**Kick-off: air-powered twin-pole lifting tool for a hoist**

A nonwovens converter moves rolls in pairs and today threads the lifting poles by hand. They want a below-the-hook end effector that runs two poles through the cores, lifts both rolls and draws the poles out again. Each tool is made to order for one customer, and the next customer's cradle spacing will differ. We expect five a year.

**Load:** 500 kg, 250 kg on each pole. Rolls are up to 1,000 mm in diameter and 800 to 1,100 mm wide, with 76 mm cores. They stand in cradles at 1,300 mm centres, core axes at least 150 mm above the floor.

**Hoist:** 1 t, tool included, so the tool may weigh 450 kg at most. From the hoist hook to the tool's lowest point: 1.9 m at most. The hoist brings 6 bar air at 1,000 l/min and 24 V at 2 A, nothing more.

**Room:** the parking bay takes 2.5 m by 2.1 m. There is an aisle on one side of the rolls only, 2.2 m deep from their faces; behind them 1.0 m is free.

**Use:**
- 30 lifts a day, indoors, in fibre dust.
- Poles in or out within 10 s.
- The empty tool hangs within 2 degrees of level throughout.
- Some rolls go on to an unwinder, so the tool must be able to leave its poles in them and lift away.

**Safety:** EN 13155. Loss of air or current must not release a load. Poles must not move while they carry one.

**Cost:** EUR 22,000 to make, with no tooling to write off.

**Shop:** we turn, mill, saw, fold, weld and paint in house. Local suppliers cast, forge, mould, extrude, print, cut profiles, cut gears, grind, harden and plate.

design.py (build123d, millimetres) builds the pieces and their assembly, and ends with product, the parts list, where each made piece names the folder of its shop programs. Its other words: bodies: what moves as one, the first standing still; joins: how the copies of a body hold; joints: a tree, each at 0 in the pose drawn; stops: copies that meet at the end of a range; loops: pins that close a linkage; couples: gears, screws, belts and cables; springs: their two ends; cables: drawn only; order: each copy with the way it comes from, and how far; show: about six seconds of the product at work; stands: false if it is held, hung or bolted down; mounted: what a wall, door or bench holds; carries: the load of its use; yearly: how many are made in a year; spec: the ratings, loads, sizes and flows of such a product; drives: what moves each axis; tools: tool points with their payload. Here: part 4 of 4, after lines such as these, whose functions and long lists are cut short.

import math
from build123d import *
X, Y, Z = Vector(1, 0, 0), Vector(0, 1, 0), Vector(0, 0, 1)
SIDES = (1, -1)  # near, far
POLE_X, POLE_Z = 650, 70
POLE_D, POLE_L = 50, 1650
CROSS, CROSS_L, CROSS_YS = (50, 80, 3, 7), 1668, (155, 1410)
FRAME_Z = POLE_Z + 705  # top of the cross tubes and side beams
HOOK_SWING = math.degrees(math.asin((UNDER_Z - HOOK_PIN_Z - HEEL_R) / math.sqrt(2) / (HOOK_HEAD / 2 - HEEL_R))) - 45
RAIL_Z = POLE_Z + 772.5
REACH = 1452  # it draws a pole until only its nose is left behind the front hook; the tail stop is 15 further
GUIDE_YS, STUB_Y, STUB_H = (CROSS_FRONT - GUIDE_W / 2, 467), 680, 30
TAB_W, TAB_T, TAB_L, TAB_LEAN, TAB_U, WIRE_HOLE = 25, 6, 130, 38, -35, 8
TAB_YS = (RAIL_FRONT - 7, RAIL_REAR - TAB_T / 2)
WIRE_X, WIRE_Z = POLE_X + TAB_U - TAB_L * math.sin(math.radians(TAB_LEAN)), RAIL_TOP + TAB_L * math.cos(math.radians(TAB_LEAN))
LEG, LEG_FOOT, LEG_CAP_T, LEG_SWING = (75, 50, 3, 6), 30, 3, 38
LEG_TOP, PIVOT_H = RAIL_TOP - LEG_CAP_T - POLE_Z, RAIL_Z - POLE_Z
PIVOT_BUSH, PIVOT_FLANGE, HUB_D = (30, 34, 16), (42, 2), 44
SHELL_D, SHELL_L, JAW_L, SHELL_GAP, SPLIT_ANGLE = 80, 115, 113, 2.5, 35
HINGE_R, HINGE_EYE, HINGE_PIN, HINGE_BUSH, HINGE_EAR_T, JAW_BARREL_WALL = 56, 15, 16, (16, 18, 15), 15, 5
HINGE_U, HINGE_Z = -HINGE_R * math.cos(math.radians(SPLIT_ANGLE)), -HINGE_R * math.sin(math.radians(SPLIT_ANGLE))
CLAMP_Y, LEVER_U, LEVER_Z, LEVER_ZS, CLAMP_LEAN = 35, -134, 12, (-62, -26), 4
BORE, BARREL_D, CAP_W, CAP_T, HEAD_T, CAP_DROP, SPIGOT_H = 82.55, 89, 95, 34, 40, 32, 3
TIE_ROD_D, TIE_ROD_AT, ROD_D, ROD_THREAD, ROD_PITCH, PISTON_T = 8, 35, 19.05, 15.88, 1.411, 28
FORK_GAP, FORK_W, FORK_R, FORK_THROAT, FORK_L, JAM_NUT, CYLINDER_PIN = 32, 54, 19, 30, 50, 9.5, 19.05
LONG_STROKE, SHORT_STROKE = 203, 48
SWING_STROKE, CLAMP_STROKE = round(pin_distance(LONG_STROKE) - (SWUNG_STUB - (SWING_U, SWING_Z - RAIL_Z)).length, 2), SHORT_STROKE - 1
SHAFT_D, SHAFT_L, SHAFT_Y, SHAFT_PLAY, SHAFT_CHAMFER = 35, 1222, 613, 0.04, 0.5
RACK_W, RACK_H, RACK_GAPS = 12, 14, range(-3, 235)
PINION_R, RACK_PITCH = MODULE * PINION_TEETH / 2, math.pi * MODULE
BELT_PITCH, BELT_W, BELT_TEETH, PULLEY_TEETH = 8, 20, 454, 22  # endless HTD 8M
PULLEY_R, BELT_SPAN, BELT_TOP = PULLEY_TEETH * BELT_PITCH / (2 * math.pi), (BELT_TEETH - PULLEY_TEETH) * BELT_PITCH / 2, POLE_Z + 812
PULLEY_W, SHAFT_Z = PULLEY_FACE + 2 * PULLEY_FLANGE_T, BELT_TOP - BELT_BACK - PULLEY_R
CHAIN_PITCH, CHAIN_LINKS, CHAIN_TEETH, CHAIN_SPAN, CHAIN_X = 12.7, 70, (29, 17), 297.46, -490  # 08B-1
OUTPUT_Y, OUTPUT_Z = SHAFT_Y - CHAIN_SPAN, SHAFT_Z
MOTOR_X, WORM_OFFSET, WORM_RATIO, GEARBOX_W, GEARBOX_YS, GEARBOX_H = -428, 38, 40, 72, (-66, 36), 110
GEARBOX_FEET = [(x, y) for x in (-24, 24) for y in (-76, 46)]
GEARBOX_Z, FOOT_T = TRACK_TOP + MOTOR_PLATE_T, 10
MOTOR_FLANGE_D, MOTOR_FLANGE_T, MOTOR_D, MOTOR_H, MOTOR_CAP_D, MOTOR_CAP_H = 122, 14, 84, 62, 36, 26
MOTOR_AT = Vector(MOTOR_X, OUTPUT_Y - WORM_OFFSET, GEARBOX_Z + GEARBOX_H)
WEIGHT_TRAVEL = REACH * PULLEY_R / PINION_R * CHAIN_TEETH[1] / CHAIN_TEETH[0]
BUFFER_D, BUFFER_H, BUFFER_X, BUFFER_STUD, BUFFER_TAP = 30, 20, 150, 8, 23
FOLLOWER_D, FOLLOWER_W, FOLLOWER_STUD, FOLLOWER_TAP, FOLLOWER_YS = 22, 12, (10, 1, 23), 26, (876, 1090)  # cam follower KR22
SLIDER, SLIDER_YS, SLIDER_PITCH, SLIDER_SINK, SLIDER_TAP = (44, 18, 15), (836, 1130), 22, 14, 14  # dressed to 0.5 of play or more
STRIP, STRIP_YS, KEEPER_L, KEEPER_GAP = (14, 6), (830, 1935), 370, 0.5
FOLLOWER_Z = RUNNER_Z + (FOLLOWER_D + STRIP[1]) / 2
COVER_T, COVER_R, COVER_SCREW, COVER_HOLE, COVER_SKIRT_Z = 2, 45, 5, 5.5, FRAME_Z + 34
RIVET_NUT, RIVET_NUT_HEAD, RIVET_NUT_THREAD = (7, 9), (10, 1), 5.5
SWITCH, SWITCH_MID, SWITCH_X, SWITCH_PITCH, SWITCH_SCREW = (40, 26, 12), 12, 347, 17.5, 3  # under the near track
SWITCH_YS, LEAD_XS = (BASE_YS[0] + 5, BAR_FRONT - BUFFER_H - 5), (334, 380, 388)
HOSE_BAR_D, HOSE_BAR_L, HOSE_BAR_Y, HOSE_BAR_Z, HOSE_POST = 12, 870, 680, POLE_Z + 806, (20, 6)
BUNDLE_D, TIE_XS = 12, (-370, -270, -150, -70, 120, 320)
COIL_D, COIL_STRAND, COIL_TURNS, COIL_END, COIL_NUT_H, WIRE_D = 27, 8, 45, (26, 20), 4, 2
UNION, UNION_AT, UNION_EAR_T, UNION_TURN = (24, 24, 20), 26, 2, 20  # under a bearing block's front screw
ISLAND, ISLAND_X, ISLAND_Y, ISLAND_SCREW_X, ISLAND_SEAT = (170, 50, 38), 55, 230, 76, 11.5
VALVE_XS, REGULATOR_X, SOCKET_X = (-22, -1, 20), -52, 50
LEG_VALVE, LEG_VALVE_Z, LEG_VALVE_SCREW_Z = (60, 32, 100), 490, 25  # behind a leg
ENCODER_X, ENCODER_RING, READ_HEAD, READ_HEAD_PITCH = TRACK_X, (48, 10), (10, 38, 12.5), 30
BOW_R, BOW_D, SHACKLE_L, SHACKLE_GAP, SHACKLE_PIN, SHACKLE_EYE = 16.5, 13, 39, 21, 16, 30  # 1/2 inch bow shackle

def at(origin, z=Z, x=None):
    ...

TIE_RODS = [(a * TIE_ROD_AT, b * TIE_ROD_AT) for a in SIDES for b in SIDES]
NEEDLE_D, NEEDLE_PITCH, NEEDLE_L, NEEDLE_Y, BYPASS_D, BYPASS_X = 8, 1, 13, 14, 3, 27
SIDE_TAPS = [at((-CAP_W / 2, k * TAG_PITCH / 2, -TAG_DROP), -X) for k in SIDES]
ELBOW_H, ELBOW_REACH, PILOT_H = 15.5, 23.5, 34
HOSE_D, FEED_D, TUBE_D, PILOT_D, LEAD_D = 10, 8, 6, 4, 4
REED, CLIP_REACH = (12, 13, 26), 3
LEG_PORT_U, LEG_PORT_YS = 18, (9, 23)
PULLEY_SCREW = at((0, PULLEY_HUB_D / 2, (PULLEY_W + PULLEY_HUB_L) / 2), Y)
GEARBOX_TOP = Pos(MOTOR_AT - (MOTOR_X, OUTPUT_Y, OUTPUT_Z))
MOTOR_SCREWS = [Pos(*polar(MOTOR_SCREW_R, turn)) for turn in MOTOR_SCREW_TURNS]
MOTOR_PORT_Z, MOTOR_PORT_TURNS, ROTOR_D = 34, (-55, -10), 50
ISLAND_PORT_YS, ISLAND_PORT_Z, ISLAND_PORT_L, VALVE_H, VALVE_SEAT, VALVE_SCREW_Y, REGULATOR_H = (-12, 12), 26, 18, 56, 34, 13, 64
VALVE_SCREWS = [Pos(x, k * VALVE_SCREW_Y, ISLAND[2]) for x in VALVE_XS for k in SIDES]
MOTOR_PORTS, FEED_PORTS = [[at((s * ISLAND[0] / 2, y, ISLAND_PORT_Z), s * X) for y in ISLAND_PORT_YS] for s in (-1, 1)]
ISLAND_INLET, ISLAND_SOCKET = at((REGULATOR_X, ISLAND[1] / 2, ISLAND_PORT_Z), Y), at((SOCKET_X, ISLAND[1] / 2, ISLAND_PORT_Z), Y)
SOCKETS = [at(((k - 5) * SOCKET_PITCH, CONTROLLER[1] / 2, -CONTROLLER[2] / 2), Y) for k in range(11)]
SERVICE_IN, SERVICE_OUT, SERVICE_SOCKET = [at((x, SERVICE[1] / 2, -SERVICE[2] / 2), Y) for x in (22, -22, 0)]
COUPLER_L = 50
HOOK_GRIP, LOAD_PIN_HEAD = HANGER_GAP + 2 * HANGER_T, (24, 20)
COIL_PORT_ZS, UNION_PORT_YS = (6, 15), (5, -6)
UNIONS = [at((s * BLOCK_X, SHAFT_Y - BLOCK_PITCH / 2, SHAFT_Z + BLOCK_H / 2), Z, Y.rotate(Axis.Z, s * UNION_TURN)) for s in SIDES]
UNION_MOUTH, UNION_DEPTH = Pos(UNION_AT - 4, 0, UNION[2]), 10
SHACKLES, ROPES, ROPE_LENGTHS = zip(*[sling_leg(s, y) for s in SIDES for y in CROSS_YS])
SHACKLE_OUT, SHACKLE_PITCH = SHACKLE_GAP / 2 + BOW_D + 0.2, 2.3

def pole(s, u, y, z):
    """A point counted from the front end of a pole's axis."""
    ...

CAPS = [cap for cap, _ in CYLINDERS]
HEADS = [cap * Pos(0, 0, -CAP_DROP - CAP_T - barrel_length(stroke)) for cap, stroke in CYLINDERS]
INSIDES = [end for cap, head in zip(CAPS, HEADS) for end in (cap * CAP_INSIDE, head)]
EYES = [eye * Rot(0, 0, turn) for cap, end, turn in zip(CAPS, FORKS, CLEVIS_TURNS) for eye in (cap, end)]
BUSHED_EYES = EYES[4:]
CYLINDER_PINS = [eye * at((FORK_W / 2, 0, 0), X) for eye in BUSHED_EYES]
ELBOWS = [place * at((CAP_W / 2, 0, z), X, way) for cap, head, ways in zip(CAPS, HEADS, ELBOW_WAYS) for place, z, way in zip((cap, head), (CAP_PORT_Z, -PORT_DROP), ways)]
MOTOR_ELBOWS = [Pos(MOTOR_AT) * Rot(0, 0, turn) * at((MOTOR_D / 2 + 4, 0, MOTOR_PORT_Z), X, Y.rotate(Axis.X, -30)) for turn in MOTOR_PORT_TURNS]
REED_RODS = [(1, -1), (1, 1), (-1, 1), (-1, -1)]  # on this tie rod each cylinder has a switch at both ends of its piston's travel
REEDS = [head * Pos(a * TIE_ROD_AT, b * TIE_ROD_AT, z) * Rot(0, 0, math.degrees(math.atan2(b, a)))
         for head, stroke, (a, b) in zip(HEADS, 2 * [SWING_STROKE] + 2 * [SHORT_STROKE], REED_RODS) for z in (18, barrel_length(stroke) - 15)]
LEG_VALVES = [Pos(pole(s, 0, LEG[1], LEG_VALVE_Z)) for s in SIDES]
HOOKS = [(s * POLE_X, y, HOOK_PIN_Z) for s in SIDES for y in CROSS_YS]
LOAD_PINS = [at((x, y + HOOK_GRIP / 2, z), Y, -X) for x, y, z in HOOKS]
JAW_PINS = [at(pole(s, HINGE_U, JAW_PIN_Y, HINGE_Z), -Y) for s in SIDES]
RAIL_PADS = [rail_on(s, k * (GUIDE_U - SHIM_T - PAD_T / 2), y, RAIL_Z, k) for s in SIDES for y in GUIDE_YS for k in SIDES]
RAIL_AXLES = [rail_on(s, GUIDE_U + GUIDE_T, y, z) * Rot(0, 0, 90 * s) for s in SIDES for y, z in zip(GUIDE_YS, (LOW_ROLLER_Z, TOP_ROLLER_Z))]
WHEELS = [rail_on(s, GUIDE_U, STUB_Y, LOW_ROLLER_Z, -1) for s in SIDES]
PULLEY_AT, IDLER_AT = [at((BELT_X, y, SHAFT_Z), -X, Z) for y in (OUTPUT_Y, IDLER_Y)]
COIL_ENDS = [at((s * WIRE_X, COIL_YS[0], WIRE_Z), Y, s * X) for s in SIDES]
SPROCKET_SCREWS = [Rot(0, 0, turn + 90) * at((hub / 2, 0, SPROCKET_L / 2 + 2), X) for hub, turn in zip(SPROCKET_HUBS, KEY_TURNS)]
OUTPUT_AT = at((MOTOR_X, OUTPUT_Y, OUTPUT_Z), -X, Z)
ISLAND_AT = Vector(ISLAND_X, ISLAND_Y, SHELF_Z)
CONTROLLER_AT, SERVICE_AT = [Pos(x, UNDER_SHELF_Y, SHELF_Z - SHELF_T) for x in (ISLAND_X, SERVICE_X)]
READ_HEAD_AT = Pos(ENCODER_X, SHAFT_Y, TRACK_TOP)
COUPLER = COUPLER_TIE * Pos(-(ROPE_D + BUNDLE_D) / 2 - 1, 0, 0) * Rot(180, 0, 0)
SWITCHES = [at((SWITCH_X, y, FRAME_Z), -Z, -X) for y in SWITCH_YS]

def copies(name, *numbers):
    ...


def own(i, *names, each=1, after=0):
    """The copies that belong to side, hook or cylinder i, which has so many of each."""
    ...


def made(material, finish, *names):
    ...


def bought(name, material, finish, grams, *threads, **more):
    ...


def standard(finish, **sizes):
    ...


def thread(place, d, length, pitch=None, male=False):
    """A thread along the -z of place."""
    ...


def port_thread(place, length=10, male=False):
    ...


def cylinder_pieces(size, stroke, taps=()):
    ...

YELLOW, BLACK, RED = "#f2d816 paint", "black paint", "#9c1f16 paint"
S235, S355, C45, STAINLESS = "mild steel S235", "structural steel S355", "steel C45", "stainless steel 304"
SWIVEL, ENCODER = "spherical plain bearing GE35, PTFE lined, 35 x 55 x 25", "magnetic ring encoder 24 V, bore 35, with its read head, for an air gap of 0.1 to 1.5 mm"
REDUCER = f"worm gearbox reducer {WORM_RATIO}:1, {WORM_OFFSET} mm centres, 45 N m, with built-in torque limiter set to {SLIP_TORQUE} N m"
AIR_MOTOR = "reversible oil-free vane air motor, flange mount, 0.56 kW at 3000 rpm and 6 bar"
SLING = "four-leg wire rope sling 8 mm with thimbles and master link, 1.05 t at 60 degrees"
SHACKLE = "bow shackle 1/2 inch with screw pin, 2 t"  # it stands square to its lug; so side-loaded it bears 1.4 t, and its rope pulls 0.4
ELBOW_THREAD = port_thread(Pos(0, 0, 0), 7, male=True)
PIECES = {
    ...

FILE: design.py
    **made(C45, "blackened steel", "Jaw pin", "Cylinder pin", "Idler axle", "Wheel axle", "Shaft collar", "Pole collar", "Pivot ring", "Pinion"),
    **made("hardened shaft steel", "chrome", "Cross shaft"),
    **made(S355, "chrome", "Pole tube", "Pole journal", "Pole nose"),
    **made(STAINLESS, "stainless steel", "Pad shim", "Axle shim"),
    **made("acetal (POM)", "white plastic", "Guide pad", "Inner pad"),
    **made("PTFE", "white plastic", "Slider"),  # the belt pulls the counterweight at one side, so these must slide freely; a glass-filled bearing grade
    **made("acetal (POM)", "black plastic", "Fork sleeve"),
    **made("phosphor bronze", "bronze", "Eye bush"),

    **cylinder_pieces("Long", LONG_STROKE, SIDE_TAPS),
    **cylinder_pieces("Short", SHORT_STROKE),
    "Rod fork": bought("rod clevis 5/8-18, for a 3/4 inch pin", "steel", BLACK, 370, thread(Pos(0, 0, FORK_L), ROD_THREAD, FORK_L - FORK_THROAT, ROD_PITCH)),
    "Jam nut": bought("jam nut 5/8-18", "steel", "blackened steel", 22, thread(Pos(0, 0, JAM_NUT), ROD_THREAD, JAM_NUT, ROD_PITCH)),
    "Air elbow": bought("push-in elbow with one-way flow control G1/4, 6 mm tube, 4 mm branch, 10 bar", "brass", "nickel", 32, ELBOW_THREAD),
    "Check elbow": bought("pilot-operated check valve with flow control and manual release, elbow G1/4, 6 mm tube, 4 mm pilot, 10 bar", "brass", "nickel", 42, ELBOW_THREAD),
    "Motor elbow": bought("push-in elbow with one-way flow control G1/4, 10 mm tube, 10 bar", "brass", "nickel", 32, ELBOW_THREAD),
    "Reed switch": bought("reed switch 24 V 0.1 A with tie-rod clip", "PA6", "black plastic", 6),
    "Leg valve": bought("valve terminal IP67, two 5/3 solenoid valves with open centre, 24 V 1 W, IO-Link, four sensor inputs", "aluminium and PA6", "black plastic", 330),
    "Load pin": bought("load measuring pin 16 mm, 5 kN, with keeper flag, 24 V, 4 to 20 mA", "stainless steel", "stainless steel", 130),
    "Controller": bought("programmable safety controller IP67, 24 V 6 W, fused outputs, four analogue inputs, counter, two IO-Link ports", "PBT", "black plastic", 600),
    "Service unit": bought("air service unit G1/4: lockable shut-off valve, 24 V soft-start and dump valve, 5 micron filter with water trap", "aluminium and PA6", "black plastic", 380),
    "Encoder ring": bought(ENCODER, "stainless steel with bonded ferrite", "black plastic", 50),
    "Read head": bought(ENCODER, "PBT", "black plastic", 9),
    "End switch": bought("inductive proximity switch 24 V, PNP, 5 mm range, block 40 x 26 x 12", "PBT", "black plastic", 25),
    "Manifold": bought("valve manifold, three stations, with silencers, push-in ports and M8 socket", "aluminium", "aluminium", 850,
                       port_thread(Pos(REGULATOR_X, 0, ISLAND[2])), *[thread(place, 4, 10) for place in VALVE_SCREWS]),
    **{name: bought(f"manifold solenoid valve 5/3, {centre} centre, 24 V 2 W, 900 l/min", "aluminium", "#24507e paint", 100)
       for name, centre in (("Valve", "closed"), ("Feed valve", "open"))},
    "Regulator": bought("cartridge air pressure regulator G1/4 for the manifold, set to 6 bar", "aluminium", BLACK, 130, port_thread(Pos(0, 0, 0), 8, male=True)),
    "Coupler": bought("quick air coupler, 10 mm hose, 10 bar", "aluminium", "#1f8a66 paint", 16),
    **{name: bought("self-retracting coiled hose 8 mm, 3 mm air way and four cores in one sheath, 10 bar, 2 m working length", "TPU", "#ece9d6 plastic", 190)
       for name in ("Near coil", "Far coil")},
    "Union": bought("push-in union for the coiled hose, with 8 mm tube port, M8 socket and mounting ear, 10 bar", "aluminium", "black anodised aluminium", 30),
    **{name: bought("nylon cable tie, 4.8 wide", "PA6", "white plastic", 0.8, flexible=True) for name in ("Bar tie", "Rope tie")},

    "Air motor": bought(AIR_MOTOR, "cast iron", "#a9b4c0 paint", 2300,
                        *[port_thread(Rot(0, 0, turn) * at((MOTOR_D / 2 + 4, 0, MOTOR_PORT_Z), X)) for turn in MOTOR_PORT_TURNS]),
    "Vane rotor": bought(AIR_MOTOR, "steel", "steel", 540),
    "Gearbox": bought(REDUCER, "cast iron", "#2b2e33 paint", 4500, *[thread(GEARBOX_TOP * place, 6, FOOT_T) for place in MOTOR_SCREWS],
                      *[thread(at((x, y, GEARBOX_Z - OUTPUT_Z), -Z), 6, FOOT_T) for x, y in GEARBOX_FEET]),
    "Worm": bought(REDUCER, "steel", "steel", 150),
    "Worm wheel": bought(REDUCER, "bronze", "steel", 720),
    "Motor sprocket": bought(f"sprocket 08B-1, {CHAIN_TEETH[0]} teeth, bore 20, keyway 6", C45, "blackened steel", 700, thread(SPROCKET_SCREWS[0], 8, 10)),
    "Shaft sprocket": bought(f"sprocket 08B-1, {CHAIN_TEETH[1]} teeth, bore 35, keyway 10", C45, "blackened steel", 360, thread(SPROCKET_SCREWS[1], 8, 10)),
    "Chain": bought(f"roller chain 08B-1, simplex, {CHAIN_LINKS} pitches", "steel", "blackened steel", 620),
    "Pulley": bought(f"timing pulley HTD 8M, {PULLEY_TEETH} teeth, 20 mm belt, bore 20, keyway", C45, "blackened steel", 510, thread(PULLEY_SCREW, 8, 10)),
    "Idler": bought(f"toothed idler pulley HTD 8M, {PULLEY_TEETH} teeth, 20 mm belt, bored for two 6202 bearings", C45, "blackened steel", 290),
    "Belt": bought(f"timing belt round-tooth 8 mm, 20 wide, endless, {BELT_TEETH * BELT_PITCH} long, {BELT_TEETH} teeth", "rubber", "black rubber", 390, flexible=True),
    "Shaft key": bought("parallel key DIN6885 A 10 x 8 x 25, steel C45", C45, "steel", 14),
    "Output key": bought("parallel key DIN6885 A 6 x 6 x 63, steel C45", C45, "steel", 17),
    "Cam follower": bought("cam follower KR22, 22 x 12, stud M10 x 1, sealed", "bearing steel 100Cr6", "blackened steel", 45,
                           thread(Location(), FOLLOWER_STUD[0], FOLLOWER_STUD[2], FOLLOWER_STUD[1], male=True)),
    "Roller": bought("yoke track roller NATR15, 15 x 35 x 19, sealed", "bearing steel 100Cr6", "blackened steel", 100),
    "Swivel ring": bought(SWIVEL, "bearing steel 100Cr6", "blackened steel", 115),
    "Swivel ball": bought(SWIVEL, "bearing steel 100Cr6", "chrome", 115),
    **standard("steel", Bearing_inner_ring="BEARING 6202", Bearing_outer_ring="BEARING 6202"),
    **{name: bought(kind + " composite bush {} x {} x {}".format(*size), "mild steel strip with sintered bronze and PTFE lining", "tin-plated steel", grams)
       for name, kind, size, grams in (("Pivot bush", "flanged", PIVOT_BUSH, 31), ("Hinge bush", "wrapped", HINGE_BUSH, 6))},
    "Rivet nut": bought("rivet nut M5 with a 7 mm body and a flat head, set in a 2 mm wall", "steel", "zinc steel", 2, thread(at((0, 0, -RIVET_NUT[1]), -Z), COVER_SCREW, RIVET_NUT_THREAD)),
    "Pin washer": bought("large washer DIN 9021, 8.4 x 24 x 2", "steel", "blackened steel", 6),
    "Buffer": bought("rubber buffer 30 x 20, one M8 stud", "rubber", "black rubber", 30, thread(Pos(0, 0, 0), BUFFER_STUD, 20, male=True)),

    "Sling": bought(SLING, "steel", "#3b3a36 paint", 2900),
    "Rope eye": bought(SLING, "steel", "zinc steel", 160),
    "Shackle": bought(SHACKLE, "steel", RED, 230, thread(at((SHACKLE_L, BOW_D + 0.4 - SHACKLE_OUT, 0), Y), SHACKLE_PIN, BOW_D + 0.4, SHACKLE_PITCH)),
    "Shackle pin": bought(SHACKLE, "steel", RED, 105, thread(Pos(0, 0, BOW_D + 0.4 - 2 * SHACKLE_OUT), SHACKLE_PIN, BOW_D + 2, SHACKLE_PITCH, male=True)),

    **{name: bought(f"shaft circlip DIN 471 {size}", "spring steel", "blackened steel", grams) for name, size, grams in (
        ("Wheel clip", "15 x 1, groove 14.3 x 1.1", 0.7), ("Idler clip", "15 x 1, groove 14.3 x 1.1", 0.7), ("Jaw clip", "16 x 1, groove 15.2 x 1.1", 0.7),
        ("Cylinder clip", "19 x 1.2, groove 18 x 1.3", 1.2))},
    # Black socket screws are class 12.9. Nuts, and screws in tapped holes, are set with medium threadlocker
    **standard("blackened steel", Long_roller_bolt="ISO4762 M8x140", Roller_nut="ISO4032 M8", Roller_washer="ISO7089 M8", Wheel_screw="ISO4762 M10x25",
               Block_screw="ISO4762 M8x70", Strap_screw="ISO4762 M8x55", Hub_screw="ISO4026 M8x10", Collar_screw="ISO4026 M8x10", Gearbox_screw="ISO10642 M6x16",
               Grip_screw="ISO7380 M5x16", Pin_screw="ISO7380 M8x16", Ring_pin="ISO2338 4x45", Idler_nut="ISO4032 M16", Idler_washer="ISO7089 M16",
               Jack_screw="ISO4762 M6x45", Switch_screw="ISO4762 M3x16", Flag_screw="ISO4762 M5x12", Cover_screw="ISO7380 M5x12"),
    **standard("zinc steel", Pad_screw="ISO10642 M5x25", Slider_screw="ISO10642 M5x25", Tag_screw="ISO7380 M5x12", End_screw="ISO7380 M6x12", Deck_screw="ISO7380 M6x12",
               Island_screw="ISO4762 M6x16", Motor_screw="ISO4762 M6x16", Valve_screw="ISO4762 M4x40", Leg_valve_screw="ISO4762 M4x35"),
}

# ---------------------------------------------------------------- bodies, joins and joints

WORDS, RAILS, LEGS, COILS = ("near", "far"), ("Rail-1", "Rail-2"), ("Near leg-1", "Far leg-1"), ("Near coil-1", "Far coil-1")
RACK_FEED, BELT_FEED = math.radians(PINION_R), math.radians(PULLEY_R)  # mm a degree
BODIES, JOINS, JOINTS, LOOPS, COUPLES, DRIVES, STOPS = {"frame": []}, [], [], [], [], [], []


def both(name, value):
    return {f"{word} {name}": value for word in WORDS}


def join(how, to, *others):
    JOINS.extend([copy, to, how] for group in others for copy in ([group] if isinstance(group, str) else group))


def joint(name, kind, on, place, axis, span=None, **more):
    """The body that it moves has its name."""
    JOINTS.append({"name": name, "type": kind, "on": on, "moves": name, "at": list(place), "axis": list(axis), **({"range": span} if span else {}), **more})


def fixed_half(size, i):
    return [*own(i, f"{size} cap", f"{size} barrel", f"{size} head", f"{size} rod bush", f"{size} rod seal"), *(own(i, "Long stop tube") if size == "Long" else []),
            *own(i, f"{size} gasket", f"{size} cushion seal", f"{size} needle", each=2), *own(i, f"{size} tie rod", each=4)]


def moving_half(size, i):
    return own(i, f"{size} rod", f"{size} piston", f"{size} wear band", f"{size} magnet") + own(i, f"{size} piston seal", each=2)


def tie_rod(size, i, a, b):
    return own(i, f"{size} tie rod", each=4)[TIE_RODS.index((a * TIE_ROD_AT, b * TIE_ROD_AT))]


def cylinder(name, size, i, c, on, pushes, stroke, *in_clevis, **more):
    """Cylinder c, the i-th of its size: it swings on one body, and its rod is pinned to another."""
    cap, end = Plane(EYES[2 * c]), Plane(EYES[2 * c + 1])
    BODIES[f"{name} cylinder"] = fixed_half(size, i) + own(2 * i, *in_clevis) + own(c, "Air elbow", "Check elbow") + own(c, "Reed switch", each=2)
    BODIES[f"{name} rod"] = moving_half(size, i) + own(2 * i + 1, *in_clevis) + own(c, "Rod fork", "Jam nut")
    join("press", *own(i, f"{size} head", f"{size} rod bush"))
    join("clamp", tie_rod(size, i, *REED_RODS[c]), own(c, "Reed switch", each=2))
    joint(f"{name} cylinder", "hinge", on, cap.origin, cap.x_dir)
    joint(f"{name} rod", "slide", f"{name} cylinder", end.origin, end.z_dir, [0, stroke], **more)
    LOOPS.append({"between": [f"{name} rod", pushes], "at": list(end.origin), "axis": list(end.x_dir)})
    DRIVES.append({"joint": f"{name} rod", "by": own(i, f"{size} barrel", f"{size} piston"), "rated": 3000, "peak": 3200, "speed": 50})  # the coil's tube passes 130 l/min


JAWS_OPEN = both("jaw rod", CLAMP_STROKE)
LEGS_IN = {**JAWS_OPEN, **both("leg rod", SWING_STROKE)}
BODIES["cross shaft"] = ["Cross shaft-1", "Shaft sprocket-1", "Encoder ring-1", *own(0, "Shaft key", each=3), *own(0, "Hub screw", each=5),
                         *own(0, "Shaft collar", "Pinion", "Swivel ball", each=2)]
BODIES["worm wheel"] = ["Worm wheel-1", "Output key-1", "Motor sprocket-1", "Pulley-1", *copies("Hub screw", 6, 7)]
BODIES["rotor"] = ["Vane rotor-1", "Worm-1"]
BODIES["idler"] = ["Idler-1", *own(0, "Bearing outer ring", each=2)]
BODIES["counterweight"] = [*own(0, "Weight block", "Weight plate", "Weight base", "Weight deck", "Belt plate", "Belt grip"), *own(0, "Buffer", "Deck screw", each=2),
                           *own(0, "Cam follower", "Slider", "Grip screw", each=4), *own(0, "Slider screw", each=8)]
joint("cross shaft", "hinge", "frame", (0, SHAFT_Y, SHAFT_Z), -X)
joint("worm wheel", "hinge", "frame", (MOTOR_X, OUTPUT_Y, OUTPUT_Z), -X)
joint("rotor", "hinge", "frame", MOTOR_AT, Z)
joint("idler", "hinge", "frame", IDLER_AT.position, -X)
joint("counterweight", "slide", "frame", (0, FOLLOWER_YS[0], FOLLOWER_Z), Y, [0, WEIGHT_TRAVEL])
STOPS.append({"joint": "counterweight", "at": WEIGHT_TRAVEL, "between": ["Buffer-1", "Rear bar-1"]})
COUPLES += [{"follows": "cross shaft", "drive": "near rail", "ratio": 1 / RACK_FEED, "between": ["Pinion-1", "Rack-1"]},
            {"follows": "far rail", "drive": "cross shaft", "ratio": RACK_FEED, "between": ["Rack-2", "Pinion-2"]},
            {"follows": "worm wheel", "drive": "cross shaft", "ratio": CHAIN_TEETH[1] / CHAIN_TEETH[0], "between": ["Motor sprocket-1", "Shaft sprocket-1"], "belt": "Chain-1"},
            {"follows": "idler", "drive": "worm wheel", "ratio": 1, "between": ["Idler-1", "Pulley-1"], "belt": "Belt-1"},
            {"follows": "counterweight", "drive": "worm wheel", "ratio": BELT_FEED, "between": ["Belt grip-1", "Pulley-1"], "belt": "Belt-1"},
            {"follows": "rotor", "drive": "worm wheel", "ratio": WORM_RATIO, "between": ["Worm-1", "Worm wheel-1"], "unit": True}]
# The reducer gives 32 N m at 66 rpm, and its limiter passes 25 of them: through 29:17 and pinions of 30 mm radius, 475 N at 350 mm/s.
# Free poles need 60 N and the start 200. A hook bends at 760 N, and poles under the full load slip at 980
DRIVES.append({"joint": "near rail", "by": ["Air motor-1", "Vane rotor-1"], "rated": 400, "peak": 475, "speed": 350})
join("glue", "Cross shaft-1", "Encoder ring-1")
join("press", "Cross shaft-1", own(0, "Swivel ball", each=2))
join("weld", "Cross tube-1", "Valve shelf-1")
join("weld", "Rear bar-1", "Idler plate-1", "Bar cap-1")
join("crimp", "Track-2", own(0, "Rivet nut", each=2))
join("weld", "Drive cover-1", "Drive cover side-1")
join("weld", "Far idler cover-1", "Idler cover side-1")
join("press", "Idler-1", own(0, "Bearing outer ring", each=2))
join("weld", "Weight plate-1", "Weight block-1", "Weight base-1")
join("weld", "Weight block-1", "Weight deck-1")
join("tie", "Hose bar-1", own(0, "Bar tie", each=len(TIE_XS)))
join("tie", "Sling-1", "Rope tie-1")
join("tie", "Coupler-1", "Rope tie-1")
join("crimp", "Sling-1", own(0, "Rope eye", each=4))

for i, (s, word) in enumerate(zip(SIDES, WORDS)):
    one, two = lambda name: own(i, name)[0], lambda *names: own(i, *names, each=2)
    for k, cross in enumerate(copies("Cross tube", 1, 2)):
        c, name = 2 * i + k, f"{word} hook {k + 1}"
        join("weld", cross, own(i, "Side beam", "Track"), own(c, "Cross cap"), own(c, "Hook hanger", each=2))
        join("weld", *own(c, "Cross cap", "Lifting lug"))
        join("linked", *own(c, "Shackle", "Rope eye"))
        BODIES[name] = own(c, "Hook")
        joint(name, "hinge", "frame", HOOKS[c], Y, [-HOOK_SWING, HOOK_SWING], holds_by="load", after={"near rail": REACH, **({} if k else LEGS_IN)})
        STOPS += [{"joint": name, "at": way * HOOK_SWING, "between": [*own(c, "Hook"), cross]} for way in SIDES]
    join("weld", "Cross tube-1", one("Ring arm"), two("Front guide"))
    join("weld", "Cross tube-2", one("Corner plate"))
    join("weld", one("Ring arm"), one("Ring"))
    join("weld", one("Track"), "Rear bar-1", "Middle tie-1", own(i, "Track cap", "Guide tie", "Runner", "Hose post"), two("Bearing seat", "Keeper strip"))
    join("weld", one("Side beam"), own(i, "Corner plate", "Roller stub", "Guide tie"), two("Rear guide")[0])
    join("weld", one("Guide tie"), two("Rear guide")[1])
    join("weld", "Hose bar-1", one("Hose post"))
    join("press", one("Bearing block"), one("Swivel ring"))

    BODIES[f"{word} rail"] = [RAILS[i], *own(i, "Rack", "Rail cap", "Face plate", "Pivot shaft", "Pivot ring", "Ring pin", "Stop pin", "Buffer stand", "Tail stop", "Post", "Boom"),
                              *two("Wire tab"), *own(i, "Buffer", after=2), *own(2 * i, "Pin washer", "Pin screw")]
    join("weld", RAILS[i], own(i, "Rack", "Rail cap", "Face plate", "Tail stop", "Post"), two("Wire tab")[1])
    join("weld", one("Face plate"), own(i, "Pivot shaft", "Stop pin", "Buffer stand"), two("Wire tab")[0])
    join("weld", one("Post"), one("Boom"))
    join("press", one("Pivot shaft"), one("Ring pin"))
    joint(f"{word} rail", "slide", "frame", (s * POLE_X, GUIDE_YS[1], RAIL_Z), -Y, [0, REACH])
    STOPS.append({"joint": f"{word} rail", "at": 0, "between": [*own(i, "Buffer", after=2), "Cross tube-1"]})

    BODIES[f"{word} leg"] = [LEGS[i], *own(i, "Leg cap", "Leg hub", "Rod stub", "Clamp lug", "Saddle", "End plate", "Jaw pin", "Jaw clip", "Leg valve"),
                             *two("Pivot bush", "Saddle ear", "End screw", "Leg valve screw"), *own(2 * i + 1, "Pin washer", "Pin screw"), *own(2 * i, "Eye bush", each=2)]
    join("weld", LEGS[i], own(i, "Leg cap", "Leg hub", "Rod stub", "Clamp lug", "Saddle"))
    join("weld", one("Saddle"), two("Saddle ear"))
    join("press", one("Leg hub"), two("Pivot bush"))
    join("press", one("Clamp lug"), own(2 * i, "Eye bush", each=2))
    joint(f"{word} leg", "hinge", f"{word} rail", pole(s, 0, LEG[1] / 2, PIVOT_H), s * Y)
    cylinder(f"{word} leg", "Long", i, i, f"{word} rail", f"{word} leg", SWING_STROKE, "Fork sleeve", after=JAWS_OPEN)
    join("press", one("Long barrel"), one("Long stop tube"))
    STOPS += [{"joint": f"{word} leg rod", "at": 0, "between": [LEGS[i], one("Stop pin")]},
              {"joint": f"{word} leg rod", "at": SWING_STROKE, "between": own(i, "Long piston", "Long stop tube")}]

    BODIES[f"{word} jaw"] = [*own(i, "Jaw", "Jaw ear", "Jaw lever", "Jaw barrel"), *two("Hinge bush"), *own(2 * i + 1, "Eye bush", each=2)]
    for carrier, bush in zip(own(i, "Jaw lever", "Jaw ear"), two("Hinge bush")):
        join("weld", carrier, own(i, "Jaw", "Jaw barrel"))
        join("press", carrier, bush)
    join("press", one("Jaw lever"), own(2 * i + 1, "Eye bush", each=2))
    joint(f"{word} jaw", "hinge", f"{word} leg", pole(s, HINGE_U, CLAMP_Y, HINGE_Z), s * Y)
    cylinder(f"{word} jaw", "Short", i, 2 + i, f"{word} leg", f"{word} jaw", CLAMP_STROKE, "Cylinder pin", "Cylinder clip")

    # A pole only lies in its hooks, and the rib of the shut jaw takes it along; the 21 of play in its groove are left out of the couple
    BODIES[f"{word} pole"] = own(i, "Pole tube", "Pole journal", "Pole nose", "Pole collar", "Collar screw")
    join("weld", one("Pole tube"), own(i, "Pole journal", "Pole nose"))
    joint(f"{word} pole", "slide", f"{word} hook 1", pole(s, 0, CROSS_YS[0], 0), -Y, [0, REACH], lifts_off=True)
    COUPLES.append({"follows": f"{word} pole", "drive": f"{word} rail", "ratio": 1, "between": own(i, "Pole journal", "Jaw")})

BODIES["far leg cylinder"] += ["Tag-1", *own(0, "Tag screw", each=2)]


# ---------------------------------------------------------------- order of assembly

def put(names, way=Z, travel=100):
    return {"put": [names] if isinstance(names, str) else names, "from": list(way), "travel": travel}


def lead(names, *moves, **more):
    return {"put": names, "path": [list(move) for move in moves], **more}


def way_of(place):
    return Plane(place).z_dir


def group(name, steps, way=Z, travel=100):
    return [{"group": name, "steps": steps}, put("@" + name, way, travel)]


def pinned(name, k, place, travel):
    return [put(own(k, f"{name} pin"), way_of(place), travel), {"put": own(k, f"{name} clip"), "in_place": "opened"}]


def bushed(eye):
    return [put(copy, k * Plane(BUSHED_EYES[eye]).x_dir, 20) for copy, k in zip(own(eye, "Eye bush", each=2), SIDES)]


def frame_steps(i, s):
    one, two, out = lambda name: own(i, name), lambda name: own(i, name, each=2), s * X
    return [put(one("Track cap"), -Y), put(one("Runner") + two("Keeper strip"), -out), put(one("Guide tie"), -Z), put(one("Corner plate"), -Z), put(two("Cross cap"), out),
            put(two("Lifting lug"), out), put(one("Ring arm"), -Y), put(one("Ring"), -Y), put(own(i, "Hook hanger", each=4), -Z), put(two("Front guide"), -Y),
            put(two("Rear guide") + one("Roller stub")), put(two("Bearing seat") + one("Hose post"))]


def guide_rollers(a, way):
    """Axle a, with its rollers and spacers slid on, is laid between its guides as one; the shim takes up the gap, and the bolt goes through both."""
    out, (outer, inner) = way_of(RAIL_AXLES[a]), own(a, "Roller washer", each=2)
    stack = [put(copy, k * out, 45) for name in ("Roller", "Side spacer") for copy, k in zip(own(a, name, each=2), SIDES)]
    return [*group(f"roller axle {a + 1}", [put(own(a, "Roller axle")), *stack], way, 50), put(own(a, "Axle shim"), way, 40), put(outer, out, 10),
            put(own(a, "Long roller bolt"), out, 150), lead([inner], -11 * out, 40 * Z), lead(own(a, "Roller nut"), -10 * out, 40 * Z)]


def wheel_steps(a, way):
    inward = way_of(WHEELS[a])
    steps = [put(own(a, "Wheel axle")), put(own(a, "Roller", after=8), inward, 30), {"put": own(a, "Wheel clip"), "in_place": "opened"}]
    return [*group(f"wheel {a + 1}", steps, way, 50), put(own(a, "Wheel screw"), -inward, 30)]


def pad_steps(p):
    return [put(own(p, "Pad shim")), put(own(p // 2, "Inner pad" if p % 2 else "Guide pad")), put(own(p, "Pad screw", each=2), way_of(RAIL_PADS[p]), 30)]


def rail_steps(i, s):
    """A rail is lowered outboard of its pinion, and pushed sideways into mesh; then its pads and top rollers go in."""
    one, name = lambda name: own(i, name), f"{WORDS[i]} rail"
    front = [put(one("Face plate")), put(own(i, "Pivot shaft", "Stop pin"), -Y, 30), put(one("Buffer stand"), Y)]
    steps = [put(RAILS[i]), put(one("Post"), Z, 180), put(one("Boom")), *group(f"{name} front", front, -Y), put(one("Rail cap"), Y), put(one("Rack"), -s * X),
             put(one("Tail stop"), s * X), put(own(i, "Wire tab", each=2), -s * X), put(own(i, "Buffer", after=2), Y, 25)]
    return [{"group": name, "steps": steps}, lead(["@" + name], s * RACK_W * X, -45 * Y, 300 * Z), *[step for p in range(4 * i, 4 * i + 4) for step in pad_steps(p)],
            *guide_rollers(2 * i + 1, Z)]


def cover_steps():
    return [put(own(0, "Rivet nut", each=2), -X, 15), *group("drive cover", [put("Drive cover-1"), put("Drive cover side-1", -X)], Z, 150), put(copies("Cover screw", 1, 2), -X, 15),
            *group("idler cover", [put("Far idler cover-1"), put("Idler cover side-1", -X)]), put(copies("Cover screw", 3, 4), Z, 15)]


def shaft_steps():
    steps = [put("Cross shaft-1"), put("Encoder ring-1", X, 200)]
    for i, s in enumerate(SIDES):
        block = [put(own(i, "Bearing block")), put(own(i, "Swivel ring", "Swivel ball"), -s * X, 40)]
        steps += [put(own(i, "Shaft collar"), s * X, 200), put(own(i, "Hub screw"), Z, 15), *group(f"{WORDS[i]} block", block, s * X, 200)]
    steps += [put("Shaft key-3", Z, 10), put("Shaft sprocket-1", -X, 160), put("Hub screw-5", -Y, 15)]
    for i, s in enumerate(SIDES):
        steps += [put(own(i, "Shaft key"), Z, 10), put(own(i, "Pinion"), s * X), put(own(i, "Hub screw", after=2), s * Y, 15)]
    return [put("Read head-1"), put(copies("Switch screw", 5, 6), Z, 20), *group("cross shaft", steps, Z, 200), put(own(0, "Union", each=2)), put(own(0, "Block screw", each=4), Z, 80)]


def idler_steps():
    wheel = [put("Idler-1"), *[put(own(n, "Bearing inner ring", "Bearing outer ring"), k * X, 20) for n, k in enumerate(SIDES)]]
    steps = [put("Idler axle-1"), *group("idler wheel", wheel, -X, 70), {"put": ["Idler clip-1"], "in_place": "opened"}]
    return [*group("idler", steps, -X), put("Idler washer-1", X, 25), put("Idler nut-1", X, 25), put("Jack screw-1", Y, 50)]


def motor_steps():
    steps = [put(["Gearbox-1", "Worm-1", "Worm wheel-1"]), put(["Air motor-1", "Vane rotor-1"]), put(own(0, "Motor screw", each=4), Z, 25),
             *[put(own(k, "Motor elbow"), way_of(place), 10) for k, place in enumerate(MOTOR_ELBOWS)], put("Output key-1", Plane(OUTPUT_AT).x_dir, 10),
             put("Motor sprocket-1", -X, 80), put("Pulley-1", -X, 50), put(copies("Hub screw", 6, 7), Y, 15), put("Motor plate-1", -Z), put(own(0, "Gearbox screw", each=4), -Z, 25)]
    return [*group("drive", steps, Z, 200), put("Strap plate-1", -Z), put(own(0, "Strap screw", each=4), -Z, 70), {"put": ["Chain-1", "Belt-1"], "in_place": "threaded"}]


def weight_steps():
    steps = [put("Weight base-1"), put("Weight plate-1"), put("Weight block-1"), put("Weight deck-1"), put(copies("Buffer", 1, 2), Y, 25)]
    for i, s in enumerate(SIDES):
        steps += [put(own(i, "Cam follower", "Slider", each=2), s * X, 30), put(own(i, "Slider screw", each=4), s * X, 30)]
    return [{"group": "counterweight", "steps": steps}, lead(["@counterweight"], (sum(STRIP_YS) - sum(SLIDER_YS)) / 2 * Y, 200 * Z), lead(["Belt grip-1"], -8 * Z, -100 * X),
            put("Belt plate-1", -X), put(own(0, "Grip screw", each=4) + own(0, "Deck screw", each=2), Z, 25)]


def cylinder_steps(size, i, c):
    axis = way_of(CAPS[c])
    return [put(fixed_half(size, i) + moving_half(size, i)), put(own(c, "Jam nut"), -axis, 40), put(own(c, "Rod fork"), -axis, 30),
            put(own(c, "Air elbow", "Check elbow"), way_of(ELBOWS[2 * c]), 10), put(own(c, "Reed switch", each=2), Plane(REEDS[2 * c]).x_dir, 20)]


def leg_steps(i, s):
    one, two, word = lambda name: own(i, name), lambda name: own(i, name, each=2), WORDS[i]
    pole_steps = [put(one("Pole tube")), put(one("Pole journal"), -Y, 40), put(one("Pole nose"), Y, 40), put(one("Pole collar"), -Y, 150), put(one("Collar screw"), Z, 15)]
    jaw = [put(one("Jaw")), put(one("Jaw lever"), -Y, 60), put(one("Jaw barrel"), Y), put(one("Jaw ear"), Y, 60), put(two("Hinge bush")[0], -Y, 20),
           put(two("Hinge bush")[1], Y, 20), *bushed(2 * i + 1)]
    welded = [put(LEGS[i]), put(one("Leg cap")), put(own(i, "Leg hub", "Rod stub"), -Y), put(one("Clamp lug"), -s * X), put(one("Saddle"), -Z), put(two("Saddle ear")[0], -Y, 60),
              put(two("Saddle ear")[1], Y, 60)]
    fitted = [*[put(bush, k * Y, 20) for bush, k in zip(two("Pivot bush"), SIDES)], *bushed(2 * i), put(one("End plate"), -Y), put(two("End screw"), -Y, 20), put(one("Leg valve"), Y),
              put(two("Leg valve screw"), Y, 40)]
    sleeves = [put(copy, k * way_of(CAPS[i]), 40) for copy, k in zip(two("Fork sleeve"), SIDES)]
    hooks = [step for c in (2 * i, 2 * i + 1) for step in (put(own(c, "Hook"), -Z, 70), put(own(c, "Load pin"), Y, 45), put(own(c, "Flag screw"), Y, 15))]
    return [*hooks, *group(f"{word} pole", pole_steps, -Y, POLE_L), *group(f"{word} leg", welded + fitted, -Y, 300), put(one("Pivot ring"), -Y, 20), put(one("Ring pin"), s * X, 50),
            *group(f"{word} jaw", jaw, (-Z).rotate(Axis.Y, -s * SPLIT_ANGLE)), *pinned("Jaw", i, JAW_PINS[i], 120),
            *group(f"{word} jaw cylinder", cylinder_steps("Short", i, 2 + i), -s * X, 150), *[step for k in (2 * i, 2 * i + 1) for step in pinned("Cylinder", k, CYLINDER_PINS[k], 65)],
            *group(f"{word} leg cylinder", cylinder_steps("Long", i, i) + sleeves, -Y, 150), put(two("Pin washer"), -Y, 10), put(two("Pin screw"), -Y, 20)]


ORDER = [put(copies("Cross tube", 1, 2)), put(copies("Side beam", 1, 2)), put(copies("Track", 1, 2)), put("Rear bar-1", Y), put("Bar cap-1", X), put("Idler plate-1", -X),
         put("Middle tie-1"), put("Valve shelf-1", Y), *frame_steps(0, 1), *frame_steps(1, -1), put("Hose bar-1"),
         *[step for i in (0, 1) for step in guide_rollers(2 * i, -Y) + wheel_steps(i, Z)], *shaft_steps(), *idler_steps(), *motor_steps(),
         put(own(0, "End switch", each=2), -Z, 30), put(own(0, "Switch screw", each=4), -Z, 20), *cover_steps(), *weight_steps(),
         *rail_steps(0, 1), *rail_steps(1, -1), {"put": list(COILS), "in_place": "threaded"}, *leg_steps(0, 1), *leg_steps(1, -1),
         put("Tag-1", -Plane(HEADS[1]).x_dir, 20), put(own(0, "Tag screw", each=2), -Plane(HEADS[1]).x_dir, 15),
         put("Manifold-1"), put(copies("Island screw", 1, 2), Z, 50), put("Regulator-1"), put([*own(0, "Valve", each=2), "Feed valve-1"]), put(own(0, "Valve screw", each=6), Z, 70),
         put(["Controller-1", "Service unit-1"], -Z), put(own(0, "Island screw", each=4, after=2), -Z, 50),
         *[put(own(c, "Shackle"), -Plane(place).x_dir, 50) for c, place in enumerate(SHACKLES)], {"put": ["Sling-1", *own(0, "Rope eye", each=4)], "in_place": "threaded"},
         *[put(own(c, "Shackle pin"), Plane(place).y_dir, 60) for c, place in enumerate(SHACKLES)],
         put("Coupler-1", -Plane(COUPLER).x_dir, 30), {"put": ["Rope tie-1", *own(0, "Bar tie", each=len(TIE_XS))], "in_place": "tied"}]


# ---------------------------------------------------------------- hoses and leads

def cable(d, *stops, finish="black rubber"):
    """A stop is a body, a point and a direction; left out, that runs from the point before to the one after."""
    points = [Vector(stop[1]) for stop in stops]
    ways = [Vector(stop[2]) if len(stop) > 2 else (points[k] - points[k - 1]).normalized() + (points[k + 1] - points[k]).normalized() for k, stop in enumerate(stops)]
    return {"d": d, "finish": finish, "through": [[stop[0], list(point), list(way.normalized())] for stop, point, way in zip(stops, points, ways)]}


def over(x, y, z):
    """A stop on the frame, at a height over the poles' axes."""
    return "frame", (x, y, POLE_Z + z)


def on_face(body, place, point, way):
    """A stop in the coordinates of a placed piece."""
    plane = Plane(place)
    return body, plane.from_local_coords(point), plane.from_local_coords(way) - plane.origin


def in_elbow(body, place, way=-1):
    return on_face(body, place, (ELBOW_REACH - 2, 0, ELBOW_H), (way, 0, 0))


def plugged(body, place, length, way):
    """A stop in the mouth of a push-in fitting or socket, leaving it or entering it."""
    return on_face(body, place, (0, 0, length - 2), (0, 0, way))


def from_controller(k):
    return plugged("frame", CONTROLLER_AT * SOCKETS[k], 10, 1)


def from_island(place, way=1):
    return plugged("frame", Pos(ISLAND_AT) * place, ISLAND_PORT_L, way)


def beside(stops, shift):
    """The same way, for a lead that is tied along a hose."""
    return [(body, Vector(point) + shift, *way) for body, point, *way in stops]


def side_cables(i, s):
    rail, leg, long, short = [f"{WORDS[i]} {name}" for name in ("rail", "leg", "leg cylinder", "jaw cylinder")]
    stop = lambda body, u, y, z, *way: (body, pole(s, u, y, z), *way)
    valve = lambda u, row, k, way: plugged(leg, LEG_VALVES[i] * at((s * u * LEG_PORT_U, LEG_PORT_YS[row], k * LEG_VALVE[2] / 2), k * Z), 10, way)
    fixed_end = lambda n: on_face("frame", UNIONS[i], (UNION_AT + UNION[0] / 2 - 2, UNION_PORT_YS[n], UNION[2] / 2), -X)
    moving_end = lambda n: on_face(rail, COIL_ENDS[i], (COIL_END[0] / 2 - 2, 0, COIL_PORT_ZS[n]), X)
    reed = lambda body, k: on_face(body, REEDS[k], (REED[0] - CLIP_REACH, 0, 0), -X)
    pin_plug = lambda k: plugged("frame", LOAD_PINS[2 * i + k] * Pos(0, 0, LOAD_PIN_HEAD[1]), 10, -1)
    out, wire, rise, loop = s * X, WIRE_X - POLE_X, WIRE_Z - POLE_Z, 105 if s > 0 else 140
    bar_y, bar_z = HOSE_BAR_Y - (HOSE_BAR_D + BUNDLE_D) / 2 - 1, HOSE_BAR_Z - POLE_Z - 2
    riser = [over(110 + 8 * s, 390, 760), over(5 + 8 * s, 530, 800), (*over(-10 + 8 * s, 610, 808), Y), (*over(-10 + 60 * s, bar_y, bar_z), out), (*over(365 * s, bar_y, bar_z), out),
             over(408 * s, 651, 818)]
    festoon = [stop(rail, -65, 125, 900), stop(rail, -5, 150, 875), stop(rail, 76, 130, 830), stop(rail, loop, 100, 765), stop(rail, 112, 76, 675),
               stop(leg, 86, 28, 596), stop(leg, 50, -14, 627, Z - 0.5 * out), stop(leg, -15, -16, 735, -out), stop(leg, -60, 12, 715), stop(leg, -56, 50, 630)]
    behind_tube = lambda n: [over(55 + 115 * s, 305 + 12 * n, 622), over(290 * s, 215 + 12 * n, 635), (*over(420 * s, 186 + 6 * n, 640), out)]
    pilot = lambda body, k: cable(PILOT_D, plugged(body, ELBOWS[k], PILOT_H, 1), plugged(body, ELBOWS[k + 1], PILOT_H, -1))
    return [
        cable(WIRE_D, stop(rail, wire, TAB_YS[0] - TAB_T / 2 - COIL_NUT_H, rise, Y), stop(rail, wire, TAB_YS[1] + TAB_T / 2, rise, Y), finish="zinc steel"),  # tag wire
        cable(FEED_D, from_island(FEED_PORTS[i]), (*over(212 + 12 * s, 295, 722), Y), *riser, fixed_end(0)),
        cable(LEAD_D, from_controller(4 - i), over(95 + 8 * s, 325, 700), *beside(riser, 6 * Z), fixed_end(1)),
        cable(FEED_D, moving_end(0), *festoon, stop(leg, -12, 59, 585), valve(0, 0, 1, -1)),
        cable(LEAD_D, moving_end(1), *beside(festoon, 6 * Y), stop(leg, -12, 73, 585), valve(0, 1, 1, -1)),
        cable(TUBE_D, valve(1, 0, 1, 1), stop(leg, 2, 60, 592), stop(leg, -70, 62, 640), stop(long, -100, -10, 720), in_elbow(long, ELBOWS[2 * i])),
        cable(TUBE_D, valve(-1, 0, 1, 1), stop(leg, -42, 60, 596), stop(leg, -98, 52, 612), stop(long, -96, -4, 602), in_elbow(long, ELBOWS[2 * i + 1])),
        cable(3, valve(-1, 1, 1, 1), stop(leg, -42, 72, 600), stop(leg, -96, 58, 622), stop(long, -88, 2, 628), reed(long, 2 * i)),
        cable(3, valve(1, 1, 1, 1), stop(leg, 0, 74, 612), stop(leg, -80, 66, 640), stop(long, -88, 2, 662), reed(long, 2 * i + 1)),
        cable(TUBE_D, valve(-1, 0, -1, 1), stop(leg, -38, 62, 395), stop(leg, -64, 20, 388), stop(leg, -62, -14, 368), stop(short, -58, -26, 310), in_elbow(short, ELBOWS[2 * i + 4])),
        cable(TUBE_D, valve(1, 0, -1, 1), stop(leg, -10, 60, 392), stop(leg, -52, 60, 300), stop(leg, -52, 10, 235), stop(short, -52, -26, 185), in_elbow(short, ELBOWS[2 * i + 5])),
        cable(3, valve(1, 1, -1, 1), stop(leg, -10, 78, 300), stop(short, -55, 96, 205), reed(short, 2 * i + 4)),
        cable(3, valve(-1, 1, -1, 1), stop(leg, -28, 80, 340), stop(short, -52, 96, 255), reed(short, 2 * i + 5)),
        pilot(long, 2 * i), pilot(short, 2 * i + 4),
        cable(LEAD_D, from_controller(10 - 9 * i), *behind_tube(0), over(570 * s, 205, 625), over(635 * s, 240, 596), pin_plug(0)),
        cable(LEAD_D, from_controller(9 - 7 * i), *behind_tube(1), over(610 * s, 215, 640), (*over(668 * s, 320, 640), Y), (*over(668 * s, 1260, 640), Y),
              over(614 * s, 1370, 617), over(608 * s, 1450, 612), over(625 * s, 1496, 596), pin_plug(1)),
    ]


def sensor_lead(k, start, *between):
    """Along the near track to the controller."""
    body, point, way = from_controller(6 + k)
    return cable(LEAD_D, start, *between, under_track(k, 420), over(240, 345, 680 - 6 * k), over(point.X + 25, 320, 660), (body, point, -way))


def under_track(k, y, drop=0):
    return "frame", (LEAD_XS[k], y, FRAME_Z - LEAD_D - drop), -Y


def at_switch(k):
    return on_face("frame", SWITCHES[k], (SWITCH_MID - SWITCH[0] / 2, 0, SWITCH[2] / 2), -X)


# Air, 6 bar, 900 l/min: the hoist's hose plugs into the coupler. It feeds the service unit (lock-out, dump valve, filter), and that the manifold and its regulator.
#   Valves 1 and 2 turn the motor either way through two 10 mm hoses: valve 1 at full speed, valve 2 through a throttle at 50 mm/s.
#   They share those hoses, so their centres are closed: the idle one doesn't vent the other's air.
#   The feed valve supplies a leg valve on each side, through an 8 mm hose and the coil; each leg valve works its own leg and jaw cylinder.
#   Without current the service unit dumps, the motor runs its hoses empty, and the other centres vent.
#   The check elbows alone then hold a swung leg and a shut jaw, also if a tube bursts; their buttons let them go by hand.
# 24 V, 1.2 A, fused at 2 A: from the hoist's pendant, which has the stop button and a two-button release, to the M12 socket under the controller.
#   The controller's eleven sockets, from the far side: dump valve, far load pins (2), leg valves (2; IO-Link, through the coils), manifold, encoder,
#   end switches (2), near load pins (2). Each leg valve reads its four reed switches. The stop button cuts every valve's supply.
# Interlocks:
#   The rails start from home only while the four load pins together find under 10 kg more than the poles, and only with jaws shut and legs plumb:
#   a swung leg twists its rail against the pads.
#   Under way that limit rides on a curve taught against the encoder: a pole that has left its rear hook levers up to twice its weight onto the front pin.
#   Jaws open only at home, and only while all four load pins feel their pole and no load; legs swing only with the jaws open.
#   The hoist may always lower, and may lift the empty tool with the poles drawn, home or left behind. Once the load pins find more than the rails' limit,
#   the pendant lets it lift only at home, with the jaws shut and both rear load pins feeling their pole.
#   The encoder changes to the slow valve from 100 before a nose meets its rear hook until it is through, and for the last 40 at each end;
#   the end switches stop the motor and set the encoder. Buffers and torque limiter are there for a fault.
CABLES = [
    cable(HOSE_D, on_face("frame", COUPLER, (0, 0, -COUPLER_L / 2), -Z), over(-530, 385, 958), over(-420, 415, 885), over(-253, 380, 842), over(-110, 330, 800),
          over(-72, 315, 710), plugged("frame", SERVICE_AT * SERVICE_IN, 14, -1)),
    cable(HOSE_D, plugged("frame", SERVICE_AT * SERVICE_OUT, 14, 1), over(-112, 325, 650), over(-55, 355, 668), over(-2, 325, 695), from_island(ISLAND_INLET, -1)),
    cable(HOSE_D, in_elbow("frame", MOTOR_ELBOWS[0], 1), over(-310, 250, 830), over(-215, 228, 755), from_island(MOTOR_PORTS[0], -1)),
    cable(HOSE_D, in_elbow("frame", MOTOR_ELBOWS[1], 1), over(-325, 335, 845), over(-217, 295, 778), from_island(MOTOR_PORTS[1], -1)),
    cable(LEAD_D, from_controller(0), over(-45, 292, 638), over(-85, 288, 634), plugged("frame", SERVICE_AT * SERVICE_SOCKET, 14, -1)),
    cable(LEAD_D, from_controller(5), over(80, 305, 676), from_island(ISLAND_SOCKET, -1)),
    sensor_lead(0, on_face("frame", READ_HEAD_AT, (-READ_HEAD[0] / 2, -10, 5), -X), over(345, 590, 751), over(335, 530, 726)),
    sensor_lead(1, at_switch(0), under_track(1, SWITCH_YS[0] - 30)),
    sensor_lead(2, at_switch(1), under_track(2, SWITCH_YS[1] - 35), *[under_track(2, CROSS_YS[1] + y, drop) for y, drop in ((110, 0), (25, CROSS[1]), (-25, CROSS[1]), (-110, 0))]),
    *side_cables(0, 1), *side_cables(1, -1),
]


def air_way(k):
    """Through elbow k into its end of the barrel."""
    mouth, chamber = ELBOWS[k] * Pos(ELBOW_REACH - 2, 0, ELBOW_H), INSIDES[k] * Pos(BYPASS_X, NEEDLE_Y, SPIGOT_H + 1)
    return {"of": "air", "bar": 6, "in": list(mouth.position), "out": list(chamber.position), "bore": 3}


product = {
    "name": "Pneumatic twin-pole lifting end effector",
    "yearly": 5,
    "pieces": PIECES,
    "bodies": BODIES,
    "joins": JOINS,
    "joints": JOINTS,
    "stops": STOPS,
    "loops": LOOPS,
    "couples": COUPLES,
    "drives": DRIVES,
    # The coiled hoses stretch as springs do, with next to no force
    "springs": [{"copy": coil, "from": [f"{word} rail", list(end.position)], "to": ["frame", list((union * UNION_MOUTH).position)]}
                for coil, word, end, union in zip(COILS, WORDS, COIL_ENDS, UNIONS)],
    "cables": CABLES,
    "order": ORDER,
    "show": [{"move": {"near rail": REACH}, "seconds": 4.2},
             {"move": {"near rail": 0}, "seconds": 4.2},
             {"move": JAWS_OPEN, "seconds": 1},
             {"move": both("leg rod", SWING_STROKE), "seconds": 4}],
    "tools": [{"on": own(i, "Pole tube")[0], "at": list(pole(s, 0, sum(CROSS_YS) / 2, 0)), "payload_kg": 250} for i, s in enumerate(SIDES)],
    "carries": [{"on": copies("Pole tube", 1, 2), "newtons": 4900}],
    "stands": False,
    "mounted": ["Sling-1"],
    "spec": {"grams": 333000,
             "volts": 24, "flows": [air_way(k) for k in range(0, len(ELBOWS), 2)]},
}
